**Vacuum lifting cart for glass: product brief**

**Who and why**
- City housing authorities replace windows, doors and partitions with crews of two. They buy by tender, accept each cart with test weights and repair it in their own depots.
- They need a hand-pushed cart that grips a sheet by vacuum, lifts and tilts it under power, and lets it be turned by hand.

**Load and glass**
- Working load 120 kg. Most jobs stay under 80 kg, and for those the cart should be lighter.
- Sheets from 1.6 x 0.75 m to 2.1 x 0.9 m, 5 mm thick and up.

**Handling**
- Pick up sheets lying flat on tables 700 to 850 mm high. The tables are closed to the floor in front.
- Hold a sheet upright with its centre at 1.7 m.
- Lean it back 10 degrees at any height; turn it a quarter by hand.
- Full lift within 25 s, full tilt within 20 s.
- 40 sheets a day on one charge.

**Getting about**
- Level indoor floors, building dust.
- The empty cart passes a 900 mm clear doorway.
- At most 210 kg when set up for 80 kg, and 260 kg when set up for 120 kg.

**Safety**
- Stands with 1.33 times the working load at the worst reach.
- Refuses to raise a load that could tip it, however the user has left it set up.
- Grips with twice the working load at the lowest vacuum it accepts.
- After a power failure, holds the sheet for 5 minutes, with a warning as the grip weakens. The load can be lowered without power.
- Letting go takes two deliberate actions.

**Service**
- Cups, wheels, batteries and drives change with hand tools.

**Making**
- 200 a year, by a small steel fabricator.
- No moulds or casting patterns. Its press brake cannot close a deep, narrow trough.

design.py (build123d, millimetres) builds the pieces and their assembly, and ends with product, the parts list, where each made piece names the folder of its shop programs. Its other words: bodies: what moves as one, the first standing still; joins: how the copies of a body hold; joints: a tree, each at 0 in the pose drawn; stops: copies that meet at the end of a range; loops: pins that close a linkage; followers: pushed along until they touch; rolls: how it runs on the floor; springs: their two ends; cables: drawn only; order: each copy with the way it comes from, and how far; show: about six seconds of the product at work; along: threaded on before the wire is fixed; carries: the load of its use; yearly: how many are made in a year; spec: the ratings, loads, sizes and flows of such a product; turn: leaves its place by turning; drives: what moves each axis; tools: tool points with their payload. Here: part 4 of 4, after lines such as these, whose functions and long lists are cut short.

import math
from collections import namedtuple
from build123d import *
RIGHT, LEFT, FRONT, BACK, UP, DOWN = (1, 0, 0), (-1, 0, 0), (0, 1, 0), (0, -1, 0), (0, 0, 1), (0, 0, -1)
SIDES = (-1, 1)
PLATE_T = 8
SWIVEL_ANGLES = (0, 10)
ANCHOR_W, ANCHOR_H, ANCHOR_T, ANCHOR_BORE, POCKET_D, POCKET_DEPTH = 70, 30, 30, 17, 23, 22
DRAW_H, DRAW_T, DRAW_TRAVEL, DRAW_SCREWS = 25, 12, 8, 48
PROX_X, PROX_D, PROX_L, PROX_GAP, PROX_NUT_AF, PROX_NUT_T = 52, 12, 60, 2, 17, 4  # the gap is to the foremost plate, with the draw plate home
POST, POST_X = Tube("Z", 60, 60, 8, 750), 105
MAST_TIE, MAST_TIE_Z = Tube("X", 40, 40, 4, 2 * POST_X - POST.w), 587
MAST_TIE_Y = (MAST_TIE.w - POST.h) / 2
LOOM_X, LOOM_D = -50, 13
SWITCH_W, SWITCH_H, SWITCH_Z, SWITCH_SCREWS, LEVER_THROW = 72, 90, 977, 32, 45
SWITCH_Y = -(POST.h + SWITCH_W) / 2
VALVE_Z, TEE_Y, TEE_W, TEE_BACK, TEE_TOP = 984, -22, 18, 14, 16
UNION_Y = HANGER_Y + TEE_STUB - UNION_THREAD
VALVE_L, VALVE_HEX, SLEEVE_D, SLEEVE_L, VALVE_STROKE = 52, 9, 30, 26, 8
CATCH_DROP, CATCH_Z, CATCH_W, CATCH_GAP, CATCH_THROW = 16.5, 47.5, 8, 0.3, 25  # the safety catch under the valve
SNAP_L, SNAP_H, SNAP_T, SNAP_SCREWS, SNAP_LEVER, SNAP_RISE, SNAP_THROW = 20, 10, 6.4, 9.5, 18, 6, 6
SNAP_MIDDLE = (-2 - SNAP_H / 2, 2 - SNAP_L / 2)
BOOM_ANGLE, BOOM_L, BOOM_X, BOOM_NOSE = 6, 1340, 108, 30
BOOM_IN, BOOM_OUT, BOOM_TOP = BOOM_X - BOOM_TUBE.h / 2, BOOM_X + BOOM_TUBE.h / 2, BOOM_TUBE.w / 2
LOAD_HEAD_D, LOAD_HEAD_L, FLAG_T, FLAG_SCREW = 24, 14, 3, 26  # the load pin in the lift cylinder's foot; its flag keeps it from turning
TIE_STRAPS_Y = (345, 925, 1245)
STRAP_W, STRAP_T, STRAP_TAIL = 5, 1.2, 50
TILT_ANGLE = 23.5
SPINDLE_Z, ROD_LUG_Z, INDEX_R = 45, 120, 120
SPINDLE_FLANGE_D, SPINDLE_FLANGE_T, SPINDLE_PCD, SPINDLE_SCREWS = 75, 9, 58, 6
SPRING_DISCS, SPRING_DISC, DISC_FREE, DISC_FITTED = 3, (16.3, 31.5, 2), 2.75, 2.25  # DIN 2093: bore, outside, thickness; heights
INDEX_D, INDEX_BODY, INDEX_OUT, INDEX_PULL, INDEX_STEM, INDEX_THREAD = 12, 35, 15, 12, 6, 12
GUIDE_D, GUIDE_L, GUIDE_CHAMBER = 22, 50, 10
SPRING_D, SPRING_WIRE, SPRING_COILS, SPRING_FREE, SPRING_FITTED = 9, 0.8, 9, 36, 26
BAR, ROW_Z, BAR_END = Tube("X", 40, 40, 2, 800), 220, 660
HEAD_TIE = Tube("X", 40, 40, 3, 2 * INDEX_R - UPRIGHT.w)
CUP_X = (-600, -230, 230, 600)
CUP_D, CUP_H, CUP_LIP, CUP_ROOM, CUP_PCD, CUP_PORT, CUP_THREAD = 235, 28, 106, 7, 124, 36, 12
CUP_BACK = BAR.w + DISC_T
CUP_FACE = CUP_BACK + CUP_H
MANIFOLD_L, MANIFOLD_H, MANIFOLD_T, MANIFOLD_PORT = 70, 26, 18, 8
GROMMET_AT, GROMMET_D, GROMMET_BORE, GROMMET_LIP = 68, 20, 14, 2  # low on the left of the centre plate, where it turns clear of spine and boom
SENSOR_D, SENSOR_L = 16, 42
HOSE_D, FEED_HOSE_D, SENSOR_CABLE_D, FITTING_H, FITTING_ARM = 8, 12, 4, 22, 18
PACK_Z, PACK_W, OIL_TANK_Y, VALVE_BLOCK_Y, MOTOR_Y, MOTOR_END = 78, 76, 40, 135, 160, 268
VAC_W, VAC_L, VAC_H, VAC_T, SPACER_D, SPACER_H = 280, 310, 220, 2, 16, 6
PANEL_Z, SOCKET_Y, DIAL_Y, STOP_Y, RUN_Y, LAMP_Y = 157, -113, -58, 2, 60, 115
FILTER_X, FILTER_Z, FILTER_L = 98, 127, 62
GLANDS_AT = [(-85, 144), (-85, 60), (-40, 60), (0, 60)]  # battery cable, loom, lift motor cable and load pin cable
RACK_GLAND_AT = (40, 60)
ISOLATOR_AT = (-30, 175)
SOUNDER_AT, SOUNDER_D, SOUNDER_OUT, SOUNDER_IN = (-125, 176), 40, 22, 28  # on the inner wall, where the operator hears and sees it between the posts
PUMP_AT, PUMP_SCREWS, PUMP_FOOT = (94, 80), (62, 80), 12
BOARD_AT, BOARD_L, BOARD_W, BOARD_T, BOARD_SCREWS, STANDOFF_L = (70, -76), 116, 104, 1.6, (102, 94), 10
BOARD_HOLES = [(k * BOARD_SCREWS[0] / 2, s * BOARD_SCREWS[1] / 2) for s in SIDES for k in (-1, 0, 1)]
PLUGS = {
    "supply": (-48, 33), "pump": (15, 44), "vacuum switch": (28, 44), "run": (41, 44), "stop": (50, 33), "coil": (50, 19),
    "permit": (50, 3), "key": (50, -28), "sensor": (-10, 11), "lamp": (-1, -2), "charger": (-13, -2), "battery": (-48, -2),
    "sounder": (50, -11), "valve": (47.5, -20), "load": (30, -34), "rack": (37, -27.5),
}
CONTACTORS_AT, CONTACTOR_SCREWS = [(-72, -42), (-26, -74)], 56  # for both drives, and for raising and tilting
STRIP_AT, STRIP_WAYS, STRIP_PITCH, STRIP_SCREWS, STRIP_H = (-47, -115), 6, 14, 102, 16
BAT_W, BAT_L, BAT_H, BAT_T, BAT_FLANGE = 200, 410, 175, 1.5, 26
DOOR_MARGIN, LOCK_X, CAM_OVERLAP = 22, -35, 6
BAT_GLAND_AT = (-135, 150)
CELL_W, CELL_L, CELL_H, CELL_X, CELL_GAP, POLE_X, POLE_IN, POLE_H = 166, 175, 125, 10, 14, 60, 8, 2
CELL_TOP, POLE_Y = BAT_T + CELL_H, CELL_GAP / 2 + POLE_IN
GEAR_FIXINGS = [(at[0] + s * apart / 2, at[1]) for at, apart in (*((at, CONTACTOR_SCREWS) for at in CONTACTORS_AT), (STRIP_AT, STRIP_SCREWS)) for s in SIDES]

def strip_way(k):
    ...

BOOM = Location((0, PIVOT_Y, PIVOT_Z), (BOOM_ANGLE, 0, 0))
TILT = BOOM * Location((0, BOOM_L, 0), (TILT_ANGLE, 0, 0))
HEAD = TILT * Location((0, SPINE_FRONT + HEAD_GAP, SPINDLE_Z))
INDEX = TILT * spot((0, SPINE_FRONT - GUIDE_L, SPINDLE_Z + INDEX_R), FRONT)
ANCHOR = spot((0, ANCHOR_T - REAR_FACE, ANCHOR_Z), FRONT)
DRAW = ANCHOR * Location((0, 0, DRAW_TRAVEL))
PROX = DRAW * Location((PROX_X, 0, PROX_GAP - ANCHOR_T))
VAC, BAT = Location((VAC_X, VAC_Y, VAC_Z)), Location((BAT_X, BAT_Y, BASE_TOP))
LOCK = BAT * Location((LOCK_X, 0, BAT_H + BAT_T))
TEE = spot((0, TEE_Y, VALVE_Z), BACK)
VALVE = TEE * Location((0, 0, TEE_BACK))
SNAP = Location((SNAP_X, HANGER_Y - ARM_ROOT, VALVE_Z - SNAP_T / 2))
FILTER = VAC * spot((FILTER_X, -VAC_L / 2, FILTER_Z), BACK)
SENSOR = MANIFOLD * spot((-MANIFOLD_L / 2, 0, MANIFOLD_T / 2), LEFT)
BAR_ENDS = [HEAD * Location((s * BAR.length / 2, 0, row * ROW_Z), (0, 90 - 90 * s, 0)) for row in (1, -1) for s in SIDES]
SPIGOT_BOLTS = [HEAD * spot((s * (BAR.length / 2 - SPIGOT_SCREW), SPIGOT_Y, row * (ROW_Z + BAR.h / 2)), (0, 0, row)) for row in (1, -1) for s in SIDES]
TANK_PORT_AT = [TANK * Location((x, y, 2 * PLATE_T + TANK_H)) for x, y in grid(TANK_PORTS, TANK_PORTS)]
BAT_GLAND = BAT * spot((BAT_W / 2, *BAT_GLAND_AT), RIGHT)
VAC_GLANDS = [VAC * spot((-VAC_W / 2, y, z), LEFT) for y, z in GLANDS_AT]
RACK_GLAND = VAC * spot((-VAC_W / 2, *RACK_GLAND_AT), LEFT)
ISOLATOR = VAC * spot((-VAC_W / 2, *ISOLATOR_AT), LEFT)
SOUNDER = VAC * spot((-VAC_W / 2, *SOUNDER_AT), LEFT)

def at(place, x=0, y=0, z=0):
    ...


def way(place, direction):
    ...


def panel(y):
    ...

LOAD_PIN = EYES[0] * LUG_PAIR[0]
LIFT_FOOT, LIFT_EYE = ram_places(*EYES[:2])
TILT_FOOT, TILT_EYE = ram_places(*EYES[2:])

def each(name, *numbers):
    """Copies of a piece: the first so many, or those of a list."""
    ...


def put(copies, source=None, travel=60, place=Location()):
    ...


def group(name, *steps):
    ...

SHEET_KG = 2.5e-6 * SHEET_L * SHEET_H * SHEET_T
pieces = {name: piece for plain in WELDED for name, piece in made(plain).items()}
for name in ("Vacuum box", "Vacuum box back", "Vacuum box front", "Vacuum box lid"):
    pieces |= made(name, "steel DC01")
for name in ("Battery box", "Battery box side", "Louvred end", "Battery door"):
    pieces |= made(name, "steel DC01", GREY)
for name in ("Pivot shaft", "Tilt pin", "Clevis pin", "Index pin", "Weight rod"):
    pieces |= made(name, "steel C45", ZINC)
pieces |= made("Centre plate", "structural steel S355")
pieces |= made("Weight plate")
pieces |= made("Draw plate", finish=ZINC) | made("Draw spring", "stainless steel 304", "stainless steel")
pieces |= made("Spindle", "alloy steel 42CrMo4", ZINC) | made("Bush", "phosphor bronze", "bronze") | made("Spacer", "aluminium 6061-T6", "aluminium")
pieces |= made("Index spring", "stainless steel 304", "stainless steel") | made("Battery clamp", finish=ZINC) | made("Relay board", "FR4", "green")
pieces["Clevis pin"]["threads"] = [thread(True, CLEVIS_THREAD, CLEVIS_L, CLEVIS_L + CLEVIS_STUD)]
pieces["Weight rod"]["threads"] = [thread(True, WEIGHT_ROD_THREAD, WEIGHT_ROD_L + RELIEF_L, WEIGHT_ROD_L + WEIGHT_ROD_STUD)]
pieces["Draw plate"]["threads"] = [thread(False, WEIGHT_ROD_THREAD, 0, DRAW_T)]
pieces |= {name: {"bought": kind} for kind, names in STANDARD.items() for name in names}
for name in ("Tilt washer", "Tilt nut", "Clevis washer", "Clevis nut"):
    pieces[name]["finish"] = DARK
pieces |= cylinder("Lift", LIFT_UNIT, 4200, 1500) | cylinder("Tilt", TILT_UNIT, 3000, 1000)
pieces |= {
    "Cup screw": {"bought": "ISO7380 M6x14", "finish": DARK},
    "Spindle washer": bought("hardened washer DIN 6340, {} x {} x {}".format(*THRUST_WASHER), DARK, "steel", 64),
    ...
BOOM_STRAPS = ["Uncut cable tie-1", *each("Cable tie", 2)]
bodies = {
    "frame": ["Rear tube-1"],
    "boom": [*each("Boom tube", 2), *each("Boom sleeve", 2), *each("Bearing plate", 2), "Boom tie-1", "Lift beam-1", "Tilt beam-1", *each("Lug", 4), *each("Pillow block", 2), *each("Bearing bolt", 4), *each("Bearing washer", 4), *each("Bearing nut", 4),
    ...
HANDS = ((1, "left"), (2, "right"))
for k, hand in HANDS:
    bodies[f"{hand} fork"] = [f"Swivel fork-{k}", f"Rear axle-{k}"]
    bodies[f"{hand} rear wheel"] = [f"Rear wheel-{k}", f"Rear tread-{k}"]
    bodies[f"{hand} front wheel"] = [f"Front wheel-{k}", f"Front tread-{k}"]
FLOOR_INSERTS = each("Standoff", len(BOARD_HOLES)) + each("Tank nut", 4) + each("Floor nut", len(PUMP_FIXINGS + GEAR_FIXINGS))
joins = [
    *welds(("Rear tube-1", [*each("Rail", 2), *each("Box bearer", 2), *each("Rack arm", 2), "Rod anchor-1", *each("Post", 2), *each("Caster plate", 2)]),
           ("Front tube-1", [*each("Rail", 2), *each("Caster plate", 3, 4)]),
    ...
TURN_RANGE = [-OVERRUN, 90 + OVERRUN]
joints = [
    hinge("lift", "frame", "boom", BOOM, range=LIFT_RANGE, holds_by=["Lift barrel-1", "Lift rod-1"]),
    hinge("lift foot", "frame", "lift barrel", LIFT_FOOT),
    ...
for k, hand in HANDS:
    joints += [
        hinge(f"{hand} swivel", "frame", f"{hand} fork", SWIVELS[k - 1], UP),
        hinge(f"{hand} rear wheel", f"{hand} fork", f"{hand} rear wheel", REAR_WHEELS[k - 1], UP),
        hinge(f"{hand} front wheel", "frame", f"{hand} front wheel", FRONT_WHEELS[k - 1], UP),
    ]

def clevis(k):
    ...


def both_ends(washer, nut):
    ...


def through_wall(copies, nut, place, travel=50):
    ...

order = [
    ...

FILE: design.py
    # The tilt bracket
    group("tilt bracket", put("Spine-1"), put("Spindle boss-1", FRONT, 60, TILT), put("Knuckle-1", BACK, 60, TILT), put("Index guide-1", BACK, 60, TILT), put(each("Tilt lug", 2), BACK, 60, TILT),
          put("Bush-1", LEFT, 30), put("Bush-2", RIGHT, 30), put("Spindle bush-1", BACK, 30, TILT), put("Spindle bush-2", FRONT, 30, TILT),
          put("Index spring-1", FRONT, 60, TILT), put("Index pin-1", FRONT, 80, TILT), put("Index knob-1", BACK, 30, TILT)),
    put("@tilt bracket", FRONT, 100, BOOM), put("Tilt pin-1", RIGHT, 330), *both_ends("Tilt washer", "Tilt nut"), *clevis(4),
    # The head
    *(group(f"extension {k}", put(f"Bar extension-{k}"), put(f"Spigot-{k}", LEFT, 110, end), put(f"Cup plate-{n}", FRONT, 40, HEAD))
      for k, n, end in zip((1, 2, 3, 4), (1, 4, 5, 8), BAR_ENDS)),
    group("head", put("Centre plate-1"), put("Index tie-1", UP, 60, HEAD), put("Manifold tie-1", DOWN, 60, HEAD), put("Upright-1", LEFT), put("Index upright-1", RIGHT),
          put("Crossbar-1", UP, 60, HEAD), put("Crossbar-2", DOWN, 60, HEAD), put(each("Cup plate", 2, 3, 6, 7), FRONT, 40, HEAD),
          put("Stop block-1", BACK, 30, HEAD), put("Spindle-1", FRONT, 100, HEAD), put(each("Spindle screw", SPINDLE_SCREWS), FRONT, 30, HEAD), put("Brake lining-1", BACK, 100, HEAD),
          *(put(f"@extension {k}", RIGHT, 110, end) for k, end in enumerate(BAR_ENDS, 1)),
          *(step for k, place in enumerate(SPIGOT_BOLTS, 1) for step in through_wall(f"Spigot bolt-{k}", f"Spigot nut-{k}", place, 55)),
          put("Manifold-1", FRONT, 30, HEAD), put(each("Manifold screw", 2), FRONT, 35, HEAD), put("Grip sensor-1", UP, 12, SENSOR), put("Grommet-1", FRONT, 20, HEAD),
          put(each("Cup", 8), FRONT, 40, HEAD), put(each("Cup screw", 48), BACK, 60, HEAD), put(each("Cup elbow", 4) + each("Cup tee", 4), BACK, 60, HEAD)),
    put("@head", FRONT, 100, HEAD), *(put(copy, BACK, 38, HEAD) for copy in ("Spindle washer-1", *each("Disc spring", SPRING_DISCS), "Spindle nut-1")), put("Split pin-1", LEFT, 35, HEAD),
    # The battery box
    group("battery box", put("Battery box-1"), put(each("Clamp nut", 2), DOWN, 10), put("Battery box side-1", RIGHT, 20), put(each("Door nut", 4), LEFT, 10),
          put("Louvred end-1", BACK, 20), put("Louvred end-2", FRONT, 20), *through_wall("Cable gland-5", "Gland nut-6", BAT_GLAND, 15)),
    put("@battery box", UP, 200), put(each("Battery box screw", 4), UP, 25),
    {"put": ["Battery-1"], "path": [[0, 0, 5], [0, CELL_L + CELL_GAP, 0], [0, 0, 185]]}, put("Battery-2", UP, 190),  # the rear one slides in under the gland
    put("Battery clamp-1", UP), put(each("Clamp screw", 2), UP, 150), put(["Fuse-1", *each("Ring lug", 2)], UP), put(each("Pole screw", 4), UP, 80),
    group("door", put("Battery door-1"), put(each("Hinge stud", 4), UP, 15), *(put([f"Wall leaf-{k}", f"Door leaf-{k}"], DOWN, 15) for k in (1, 2)), put(each("Hinge nut", 4), DOWN, 15),
          *through_wall(["Lock body-1", "Lock plug-1"], "Panel nut-5", LOCK, 25), put("Lock cam-1", DOWN, 20), put("Cam screw-1", DOWN, 15)),
    {"put": ["@door"], "path": [[CAM_OVERLAP + 1, 0, 0], [0, 0, 50]]}, put(each("Door screw", 4), RIGHT, 15),
    # The vacuum box
    group("tank", put("Tank foot-1"), put("Tank shell-1", UP), put("Tank top-1", UP), put([*each("Tank elbow", 2), "Vacuum switch-1", "Check valve-1"], UP, 20)),
    group("vacuum box", put("Vacuum box-1"), put("Vacuum box back-1", BACK, 20), put("Vacuum box front-1", FRONT, 20), put(FLOOR_INSERTS, DOWN, 20), put(each("Gauge nut", 3) + each("Lid nut", 3, 4), LEFT, 10), put(each("Lid nut", 2), RIGHT, 10),
          *(step for k, place in enumerate(VAC_GLANDS, 1) for step in through_wall(f"Cable gland-{k}", f"Gland nut-{k}", place, 20)), *through_wall("Cable gland-6", "Gland nut-7", RACK_GLAND, 20),
          put("Relay board-1", UP, 230), put(each("Board screw", len(BOARD_HOLES)), UP, 20), put([*each("Contactor", 2), "Terminal strip-1", "Vacuum pump-1"], UP, 230), put(each("Gear screw", len(GEAR_FIXINGS)) + each("Pump screw", 4), UP, 25),
          *through_wall(["Isolator-1", "Isolator key-1"], "Panel nut-4", ISOLATOR)),
    put(each("Spacer", 4), UP, 20), put("@vacuum box", RIGHT, 300), put(each("Box screw", 4), UP, 240), put("@tank", UP, 230), put(each("Tank screw", 4), UP, 230),
    *through_wall("Sounder-1", "Panel nut-6", SOUNDER, 32), *through_wall("Filter-1", "Gland nut-5", FILTER, 20), *through_wall("Charge socket-1", "Socket nut-1", panel(SOCKET_Y), 25),
    put(["Panel gauge-1", "Panel dial-1", "Panel needle-1"], RIGHT, 50), put(each("Gauge screw", 3), RIGHT, 15),

    *through_wall(["Stop button-1", "Stop cap-1"], "Panel nut-1", panel(STOP_Y)), *through_wall(["Run button-1", "Run cap-1"], "Panel nut-2", panel(RUN_Y)), *through_wall(["Lamp-1", "Lamp lens-1"], "Panel nut-3", panel(LAMP_Y)),
    put("Vacuum box lid-1", UP, 40), put(each("Lid screw", 2), LEFT, 380), put(each("Lid screw", 3, 4), RIGHT, 12),
    # The valve, the grips and the load
    group("valve", put("Gauge tee-1"), put(["Gauge case-1", "Gauge dial-1", "Gauge needle-1"], UP, 20), put(["Valve body-1", "Valve sleeve-1", "Valve catch-1"], BACK, 20), put("Hose nipple-1", BACK, 20)),
    put("@valve", BACK, 80), put("Tee nut-1", FRONT, 60), {"put": ["Hose union-1"], "path": [[0, 40, 0], [0, 0, -100], [0, -250, 0]]},
    put(["Valve switch-1", "Valve switch lever-1"], UP, 40), put(each("Valve switch screw", 2), UP, 20), put("Grip-1", LEFT, 120), put("Grip-2", RIGHT, 120),
    {"put": [*BOOM_STRAPS, "Loom tie-1"], "in_place": "tied"}, put("Sheet-1", FRONT, 100, HEAD),
]


def cable(d, finish, *points):
    """Each point is a body, a place and perhaps a direction; without one the cable runs smoothly on."""
    through = []
    for k, (body, point, *heading) in enumerate(points):
        before, after = points[max(k - 1, 0)][1], points[min(k + 1, len(points) - 1)][1]
        through.append([body, point, heading[0] if heading else tuple((Vector(after) - Vector(before)).normalized())])
    return {"d": d, "finish": finish, "through": through}


def carried(body, place):
    return lambda x, y, z, heading=None: (body, at(place, x, y, z), *([way(place, heading)] if heading else []))


on_frame, in_box, in_batteries = carried("frame", Location()), carried("frame", VAC), carried("frame", BAT)
on_boom, on_bracket, on_head = carried("boom", BOOM), carried("tilt bracket", TILT), carried("head", HEAD)
on_lift_ram, on_tilt_ram = carried("lift barrel", LIFT_FOOT), carried("tilt barrel", TILT_FOOT)


def plug(name, heading=DOWN, above=4):
    return in_box(BOARD_AT[0] + PLUGS[name][0], BOARD_AT[1] + PLUGS[name][1], STANDOFF_L + BOARD_T + above, heading)


def terminal(k, side, heading=DOWN):
    return in_box(STRIP_AT[0] + strip_way(k), STRIP_AT[1] + 7 * side, VAC_T + STRIP_H, heading)


def contactor_stud(k, side, heading=DOWN):
    return in_box(CONTACTORS_AT[k][0] + 10 * side, CONTACTORS_AT[k][1], VAC_T + 62, heading)


def contactor_coil(k):
    return in_box(CONTACTORS_AT[k][0], CONTACTORS_AT[k][1] + 24, VAC_T + 35, FRONT)


def isolator_pole(y, z, heading):
    return in_box(44 - VAC_W / 2, ISOLATOR_AT[0] + y, ISOLATOR_AT[1] + z, heading)


def tank_port(k, x, y, heading):
    return carried("frame", TANK_PORT_AT[k])(x, y, FITTING_H, heading)


def to_head(beside, below):
    """Under the boom's ties, in a slack bight between its tubes, below the knuckle and through the grommet."""
    x = HOSE_X - beside
    return [on_boom(x, 320, HOSE_Z, FRONT), on_boom(x, TIE_STRAPS_Y[-1], HOSE_Z, FRONT), on_bracket(BIGHT[0] - beside, *BIGHT[1:], BIGHT_WAY),
            on_head(-GROMMET_AT, -GROMMET_LIP, -GROMMET_AT - below, FRONT), on_head(-GROMMET_AT, PLATE_T + GROMMET_LIP, -GROMMET_AT - below, FRONT)]


PALE, ORANGE, SHEATH, RED = "#d8d6d2 plastic", "#ff4a14 plastic", "black rubber", "#8c1410 plastic"
HOSE_X, HOSE_Z, WIRE_Z = BOOM_IN - HOSE_D / 2 - 0.5, HOSE_D / 2 + 1.5 - BOOM_TOP, 15
PORT_Y, PORT_Z, MOUTH_Y, MOUTH = CUP_BACK - FITTING_H, ROW_Z - CUP_PORT, HEAD_TIE.w + MANIFOLD_T / 2, MANIFOLD_H / 2 + 2
INNER_MOUTH, OUTER_MOUTH, LOOP_MOUTH = CUP_X[2] - FITTING_ARM + 3, CUP_X[3] - FITTING_ARM + 3, CUP_X[2] + FITTING_ARM - 3
WALL_IN, WALL_OUT, PANEL_X = 20 - VAC_W / 2, -VAC_W / 2 - 26, VAC_W / 2
MOTOR_CABLE_D, CORE_D = 8, 3.5  # two cores of 4 mm2, and one
FORK = (-46, -24, 905)  # where the loom's wrap ends and its cores part
BIGHT, BIGHT_WAY = (-63, -15, -54), (0, 0.9, -0.45)
MOTOR_OUTLET = (PACK_W / 2 + 8, MOTOR_END - 30, PACK_Z)
LOOM_IN = in_box(WALL_IN, *GLANDS_AT[1], RIGHT)

# Vacuum: pump, check valve, tank (with the pump's switch and the panel gauge), filter, slide valve, mast gauge, manifold with the grip sensor, cups.
# Slid back, the valve shuts off the tank and vents the cups.
hoses = [
    cable(HOSE_D, PALE, tank_port(3, FITTING_ARM - 3, 0, RIGHT), in_box(50, 75, 172), in_box(62, 30, 135), in_box(80, 35, 95), in_box(PUMP_AT[0] - 10, PUMP_AT[1] - 2, VAC_T + 84, FRONT)),
    cable(HOSE_D, PALE, tank_port(1, 0, 3 - FITTING_ARM, BACK), in_box(16, -35, 175), in_box(65, DIAL_Y, PANEL_Z, RIGHT), in_box(PANEL_X - 41, DIAL_Y, PANEL_Z, RIGHT)),
    cable(HOSE_D, PALE, tank_port(0, 0, 3 - FITTING_ARM, BACK), in_box(-44, -45, 168), in_box(10, -88, 138), in_box(64, -100, FILTER_Z, RIGHT), in_box(FILTER_X, 11 - VAC_L / 2, FILTER_Z, BACK)),
    cable(FEED_HOSE_D, ORANGE, carried("frame", FILTER)(0, 0, FILTER_L - 3, UP), on_frame(262, -78, 458), on_frame(175, -118, 535), on_frame(90, -160, 660), on_frame(30, -192, 800), on_frame(6, -190, 910),
          carried("frame", VALVE)(0, 0, VALVE_L + 19, DOWN)),
    cable(HOSE_D, PALE, on_frame(0, UNION_Y + 25, VALVE_Z, FRONT), on_boom(-40, 80, -58), on_boom(-52, 150, -46), on_boom(5, 225, -34), *to_head(0, 2),
          on_head(-74, MOUTH_Y - 2, -95, DOWN), on_head(-MANIFOLD_L / 2 - 2, MOUTH_Y, -INDEX_R, RIGHT)),
]
for s in SIDES:
    out = (s, 0, 0)
    to_cup = {row: [on_head(110 * s, 47, 168 * row, out), on_head(150 * s, 41.5, 171 * row), on_head(INNER_MOUTH * s, PORT_Y, PORT_Z * row, out)] for row in SIDES}
    hoses += [
        cable(HOSE_D, PALE, on_head(MANIFOLD_PORT * s, MOUTH_Y, MOUTH - INDEX_R, UP), on_head(MANIFOLD_PORT * s, MOUTH_Y, 150, UP), on_head(45 * s, MOUTH_Y, 188, out), *to_cup[1]),
        cable(HOSE_D, PALE, on_head(2 * MANIFOLD_PORT * s, MOUTH_Y, -MOUTH - INDEX_R, DOWN), on_head(55 * s, MOUTH_Y, -170, out), *to_cup[-1]),
        cable(HOSE_D, PALE, on_head(LOOP_MOUTH * s, PORT_Y, PORT_Z, out), on_head(305 * s, 15, 152), on_head(430 * s, 5, 122), on_head(535 * s, 15, 148), on_head(OUTER_MOUTH * s, PORT_Y, PORT_Z, out)),
        cable(HOSE_D, PALE, on_head(LOOP_MOUTH * s, PORT_Y, -PORT_Z, out), on_head(305 * s, -7, -198), on_head(415 * s, -10, -230), on_head(525 * s, -7, -198), on_head(OUTER_MOUTH * s, PORT_Y, -PORT_Z, out)),
    ]

# Rails. Two 12 V 28 Ah batteries in series give 24 V; the 40 A fuse is the link between them, and every lead that it alone guards has
#   4 mm2 or more. A cable of 2 x 6 mm2 runs to the isolator and the terminal strip: way 1 is plus, ways 3 and 4, linked, are minus.
# Charging, 4 A from an outside charger: socket, 5 A blade fuse on the relay board, battery side of the isolator. It works with the key off.
# Drive rail, 24 V 40 A, way 2: from way 1 through the first contactor, whose coil the green button makes and the red stop button breaks.
#   Lift motor, 11 A and 14 A at the relief valve: loom, right drum switch, loom, ways 5 and 6, motor cable of 2 x 4 mm2. The switch
#     lowers from way 2, and raises from the second contactor, which the alarm drops.
#   Tilt motor, 14 A and 19 A: second contactor, loom, left drum switch, boom cable of 2 x 4 mm2.
#   The loom has seven unspliced cores of 4 mm2, five to the right switch and two to the left, and the cables of grip sensor and valve switch.
#   Both switches spring back to off, and the lock valves in the cylinders then hold the load; without power a screw lets it down.
# Pump rail, 24 V, 5 A blade fuse: the pump (2.5 A) runs through its relay, which the tank's switch pulls in from -65 to -75 kPa.
# Control rail, 24 V, 2 A blade fuse: the green button feeds the pump relay's coil and, through the stop button, both contactors' coils.
# Sensor rail, 24 V, 1 A blade fuse: the grip sensor lights the green lamp while the cups have -60 kPa or better. The alarm relay is held in
#   by that same output, or by the valve switch while the sleeve stands at "release": at "grip", anything short of -60 kPa drops it.
#   It also needs over 22.5 V on the control rail, and the load pin under its limit: the lower one, or the higher one while the rack sensor
#   sees the counterweight bolted in. The higher limit's output feeds that sensor, so a broken cable to it leaves the lower limit.
# Alarm rail, 9 V 30 mA, from a battery of its own, through the isolator's auxiliary contact or, while the sleeve stands at "grip", through
#   the valve switch, so that the key cannot silence it under load. The sounder on the box's inner wall, 95 dB(A) at 1 m, sounds and flashes
#   whenever the alarm relay drops: on weak or no vacuum, overload, a flat battery, a blown main, control or sensor fuse and a broken
#   cable to grip sensor or load pin. The second contactor drops with it: the head does not tilt, and the boom can only be lowered.
# A cable of several cores is drawn as one sheath up to its plug or entry
wires = [
    cable(5, RED, in_batteries(CELL_X + POLE_X, -POLE_Y - 20, CELL_TOP + 5.4, BACK), in_batteries(56, -105, 137), in_batteries(BAT_W / 2 - 20, *BAT_GLAND_AT, RIGHT)),
    cable(5, SHEATH, in_batteries(CELL_X + POLE_X, POLE_Y + 20, CELL_TOP + 5.4, FRONT), in_batteries(48, 66, 140, LEFT), in_batteries(20, 35, 146, BACK), in_batteries(30, -100, 144), in_batteries(BAT_W / 2 - 20, *BAT_GLAND_AT, RIGHT)),
    cable(12, SHEATH, in_batteries(BAT_W / 2 - 20, *BAT_GLAND_AT, RIGHT), in_box(WALL_IN, *GLANDS_AT[0], RIGHT)),
    cable(5, RED, in_box(WALL_IN, *GLANDS_AT[0], RIGHT), in_box(-70, -62, 155), isolator_pole(-5, 0, LEFT)),
    cable(5, SHEATH, in_box(WALL_IN, *GLANDS_AT[0], RIGHT), in_box(-68, -112, 100), terminal(3, -1)),
    cable(5, RED, isolator_pole(5, 0, RIGHT), in_box(-76, -30, 140), in_box(-86, -105, 80), terminal(1, -1)),
    cable(5, RED, terminal(1, 1, UP), in_box(-82, -76, 96, FRONT), contactor_stud(0, -1)),
    cable(5, SHEATH, terminal(3, 1, UP), in_box(STRIP_AT[0] - 16, -104, 52), in_box(STRIP_AT[0], -100, 72, RIGHT), in_box(STRIP_AT[0] + 16, -104, 52), terminal(4, 1)),
    cable(5, RED, terminal(2, 1, UP), in_box(-65, -76, 96, FRONT), contactor_stud(0, 1)),
    cable(CORE_D, RED, contactor_stud(0, 1, UP), in_box(-49, -58, 86), contactor_stud(1, -1)),
    *(cable(CORE_D, colour, LOOM_IN, in_box(STRIP_AT[0] + strip_way(k) - 14, y, 50 + 3 * k), terminal(k, -1))
      for k, y, colour in ((2, -112, RED), (4, -116, SHEATH), (4, -121, SHEATH), (5, -118, RED), (6, -120, SHEATH))),
    *(cable(CORE_D, RED, LOOM_IN, in_box(-45, y, 98, RIGHT), contactor_stud(1, 1)) for y in (-80, -75)),  # the feeds for raising and for tilting
    cable(LOOM_D, SHEATH, in_box(WALL_IN, *GLANDS_AT[1], LEFT), in_box(WALL_OUT, *GLANDS_AT[1], LEFT), on_frame(-34, 66, 435), on_frame(LOOM_X, MAST_TIE_Y + MAST_TIE.w / 2 + STRAP_T + LOOM_D / 2, MAST_TIE_Z, UP),
          on_frame(-63, 2, 777), on_frame(*FORK)),
    cable(MOTOR_CABLE_D, RED, on_frame(*FORK, UP), on_frame(-44, -42, 962), on_frame(SWITCH_W / 2 + 0.4 - POST_X, SWITCH_Y + 12, SWITCH_Z + 22, LEFT)),
    cable(3 * CORE_D, SHEATH, on_frame(*FORK, UP), on_frame(-14, -48, 948), on_frame(POST_X - SWITCH_W / 2 - 0.4, SWITCH_Y - 12, SWITCH_Z - 22, RIGHT)),
    cable(MOTOR_CABLE_D, SHEATH, on_frame(SWITCH_W / 2 + 0.4 - POST_X, SWITCH_Y - 12, SWITCH_Z - 22, RIGHT), on_frame(-36, -52, 952), on_frame(-30, -5, 950), on_frame(-28, 55, 962), on_boom(-18, 95, -76), on_boom(-25, 175, -18), on_boom(20, 240, 8), on_boom(HOSE_X, 320, WIRE_Z, FRONT),
          on_boom(HOSE_X, 740, WIRE_Z, FRONT), on_boom(70, 850, 37), on_boom(70, 935, 42), on_tilt_ram(82, 190, 25), on_tilt_ram(*MOTOR_OUTLET, LEFT)),
    *(cable(CORE_D, colour, in_box(WALL_IN, *GLANDS_AT[2], RIGHT), in_box(-98, -68, 64), in_box(STRIP_AT[0] + strip_way(k) - 26, -102, 40 + 2 * k), terminal(k, 1)) for k, colour in ((5, RED), (6, SHEATH))),
    cable(MOTOR_CABLE_D, SHEATH, in_box(WALL_IN, *GLANDS_AT[2], LEFT), in_box(WALL_OUT, *GLANDS_AT[2], LEFT), on_frame(-18, 175, 425), on_frame(-44, 235, 490), on_lift_ram(3 - MOTOR_OUTLET[0], MOTOR_OUTLET[1] - 7, PACK_Z, FRONT)),
    *(cable(CORE_D, colour, terminal(k, 1, UP), in_box(-20, -78, 104 + 3 * k), plug("supply")) for k, colour in ((1, RED), (3, SHEATH))),
    cable(CORE_D, RED, isolator_pole(-5, 0, RIGHT), in_box(-10, -68, 128), plug("battery")),
    cable(4, SHEATH, isolator_pole(0, -6, RIGHT), in_box(-20, -58, 142), in_box(90, -100, 90), plug("key")),
    cable(SENSOR_CABLE_D, SHEATH, LOOM_IN, in_box(-50, -88, 108), in_box(30, -70, 92), plug("sensor")),
    cable(SENSOR_CABLE_D, SHEATH, on_frame(*FORK, UP), on_frame(-49, 0, 950), on_frame(-50, 50, 974), on_boom(-47, 80, -58), on_boom(-58, 152, -46), on_boom(0, 230, -34), *to_head(HOSE_D / 2 + SENSOR_CABLE_D / 2 + 0.5, -4),
          on_head(-40, 32, -60, RIGHT), on_head(70, MOUTH_Y, -80, RIGHT), on_head(100, MOUTH_Y, -100, DOWN), carried("head", SENSOR)(0, 0, SENSOR_L, DOWN)),
    cable(3, SHEATH, LOOM_IN, in_box(-50, -94, 114), in_box(60, -96, 96), plug("valve")),
    cable(3, SHEATH, on_frame(*FORK, UP), on_frame(-54, -56, 955), carried("frame", SNAP)(SNAP_MIDDLE[0] - SNAP_H / 2, SNAP_MIDDLE[1], SNAP_T / 2, RIGHT)),
    cable(7, SHEATH, carried("frame", LOAD_PIN)(-LOAD_HEAD_D, 0, -LOAD_HEAD_L / 2, LEFT), on_frame(-30, 255, 355), in_box(WALL_OUT, *GLANDS_AT[3], RIGHT), in_box(WALL_IN, *GLANDS_AT[3], RIGHT),
          in_box(-70, -10, 78), in_box(10, -30, 92), in_box(84, -98, 74), plug("load")),
    # The rack sensor's cable runs in a sleeve as far as its gland.
    cable(7, SHEATH, carried("draw plate", PROX)(0, 0, PROX_L + 8, UP), on_frame(40, 125, 245), on_frame(22, 190, 290), on_frame(4, 226, 345),
          in_box(WALL_OUT, *RACK_GLAND_AT, RIGHT), in_box(WALL_IN, *RACK_GLAND_AT, RIGHT)),
    cable(SENSOR_CABLE_D, SHEATH, in_box(WALL_IN, *RACK_GLAND_AT, RIGHT), in_box(-92, 20, 68), in_box(-64, -22, 100), in_box(10, -22, 110), in_box(92, -94, 80), plug("rack")),
    cable(4, SHEATH, carried("frame", SOUNDER)(0, 0, -SOUNDER_IN, DOWN), in_box(0, -122, 150), in_box(106, -94, 80), plug("sounder")),
    cable(4, SHEATH, contactor_coil(0), in_box(-52, -2, 44, RIGHT), in_box(80, -45, 70), plug("coil")),
    cable(4, SHEATH, contactor_coil(1), in_box(-4, -36, 50, RIGHT), in_box(88, -66, 62), plug("permit")),
    cable(4, SHEATH, carried("frame", TANK_PORT_AT[2])(0, 0, 32, UP), in_box(-38, 80, 210), in_box(42, 22, 188), in_box(90, -25, 90), plug("vacuum switch")),
    cable(4, SHEATH, in_box(PUMP_AT[0], PUMP_AT[1] - 30, VAC_T + 40, BACK), in_box(89, -10, 48), plug("pump")),
    cable(4, SHEATH, in_box(PANEL_X - 18, SOCKET_Y, PANEL_Z, LEFT), in_box(70, -116, 146), in_box(58, -90, 80), plug("charger")),
    *(cable(4, SHEATH, in_box(PANEL_X - depth, y, PANEL_Z, LEFT), in_box(74, y - 22, 128), plug(name, None, 55), plug(name)) for name, y, depth in (("stop", STOP_Y, 44), ("run", RUN_Y, 44), ("lamp", LAMP_Y, 40))),
]
cables = hoses + wires

# Load chart. The rack sensor chooses the line; nothing sets it by hand.
#   All twelve plates in the rack, 49 kg, and the weight rod tight (40 N m): 120 kg. The load pin trips at 6.6 kN.
#   Rack empty, a plate missing, or the rod out or slack: 80 kg. The load pin trips at 5.0 kN.
#   Both limits include the cylinder's own weight. They trip once they are passed for 0.2 s, which outlasts the boom's bounce at a start.
# Raising and tilting then stop, so that the load cannot be swung further out. The lift's relief valve, at 7.3 kN, guards only the cylinder and the boom.
PAYLOAD_KG = 120
product = {
    "name": "Vacuum glass lifting cart",
    "yearly": 200,
    "pieces": pieces,
    "bodies": bodies,
    "joins": joins,
    "joints": joints,
    "loops": [{"between": ["lift rod", "boom"], "at": at(LIFT_EYE), "axis": RIGHT}, {"between": ["tilt rod", "tilt bracket"], "at": at(TILT_EYE), "axis": RIGHT}],
    "stops": [
        *({"joint": "turn", "at": angle, "between": ["Stop block-1", "Spine-1"]} for angle in TURN_RANGE),
        {"joint": "index", "at": 0, "between": ["Index knob-1", "Index guide-1"]},
        {"joint": "index", "at": INDEX_PULL, "between": ["Index pin-1", "Index guide-1"]},
        {"joint": "draw", "at": 0, "between": ["Draw plate-1", "Guide screw-1"]},
        {"joint": "draw", "at": DRAW_TRAVEL, "between": ["Draw plate-1", "Rod anchor-1"]},
    ],
    "followers": [{"joint": "valve switch", "between": ["Valve switch lever-1", "Valve sleeve-1"], "toward": -1}],
    "springs": [
        {"copy": "Index spring-1", "from": ["tilt bracket", at(INDEX, z=GUIDE_L + INDEX_OUT - INDEX_BODY - SPRING_FITTED)], "to": ["index pin", at(INDEX, z=GUIDE_L + INDEX_OUT - INDEX_BODY)]},
        {"copy": "Draw spring-1", "from": ["frame", at(ANCHOR, z=-POCKET_DEPTH)], "to": ["draw plate", at(DRAW)]},
    ],
    "rolls": {"along": FRONT, "wheels": [[f"{hand} {end} wheel", f"{end.title()} tread-{k}"] for k, hand in HANDS for end in ("rear", "front")]},
    # With the boom level, lift pushes with 6.6 kN at 389; at its shortest lever, tilt pulls with 6 kN at 50. The peaks are the relief valves'
    # at those levers; with the sheet upright, tilt has a lever of 130 and stalls at 940 N m.
    "drives": [
        {"joint": "lift", "by": ["Lift barrel-1", "Lift rod-1"], "rated": 2570, "peak": 2840, "speed": 2.5, "brake": True},
        {"joint": "tilt", "by": ["Tilt barrel-1", "Tilt rod-1"], "rated": 300, "peak": 360, "speed": 8, "brake": True},
    ],
    "tools": [{"on": "Centre plate-1", "at": at(HEAD, y=CUP_FACE), "payload_kg": PAYLOAD_KG}],
    "cables": cables,
    "order": order,
    "show": [
        {"move": {"lift switch": -LEVER_THROW, "tilt switch": -LEVER_THROW}, "seconds": 0.2},
        {"move": {"lift": -BOOM_ANGLE, "tilt": -90 - TILT_ANGLE}, "seconds": 1.6},  # the sheet lies flat at table height
        {"move": {"lift switch": LEVER_THROW, "tilt switch": LEVER_THROW}, "seconds": 0.2},
        {"move": {"lift": 30, "tilt": -55}, "seconds": 1.6},
        {"move": {"lift switch": 0, "tilt switch": 0, "index": INDEX_PULL}, "seconds": 0.3},
        {"move": {"turn": 90}, "seconds": 1.1},
        {"move": {"index": 0}, "seconds": 0.2},
        {"move": {"roll": 400, "right swivel": -SWIVEL_ANGLES[1]}, "seconds": 1.1},
    ],
    "carries": [{"on": each("Cup", 8), "newtons": round(9.81 * (PAYLOAD_KG - SHEET_KG))}],  # on top of the sheet that it holds
    "spec": {
        "grams": 185000,
        "volts": 24,
        "flows": [{"of": "air", "bar": 0.8, "in": at(TEE, z=TEE_Y - UNION_Y - 17), "out": at(VALVE, z=VALVE_L + 12), "open": {"valve": 0}, "shut": {"valve catch": CATCH_THROW, "valve": VALVE_STROKE}, "bore": 3.5}],
    },
}
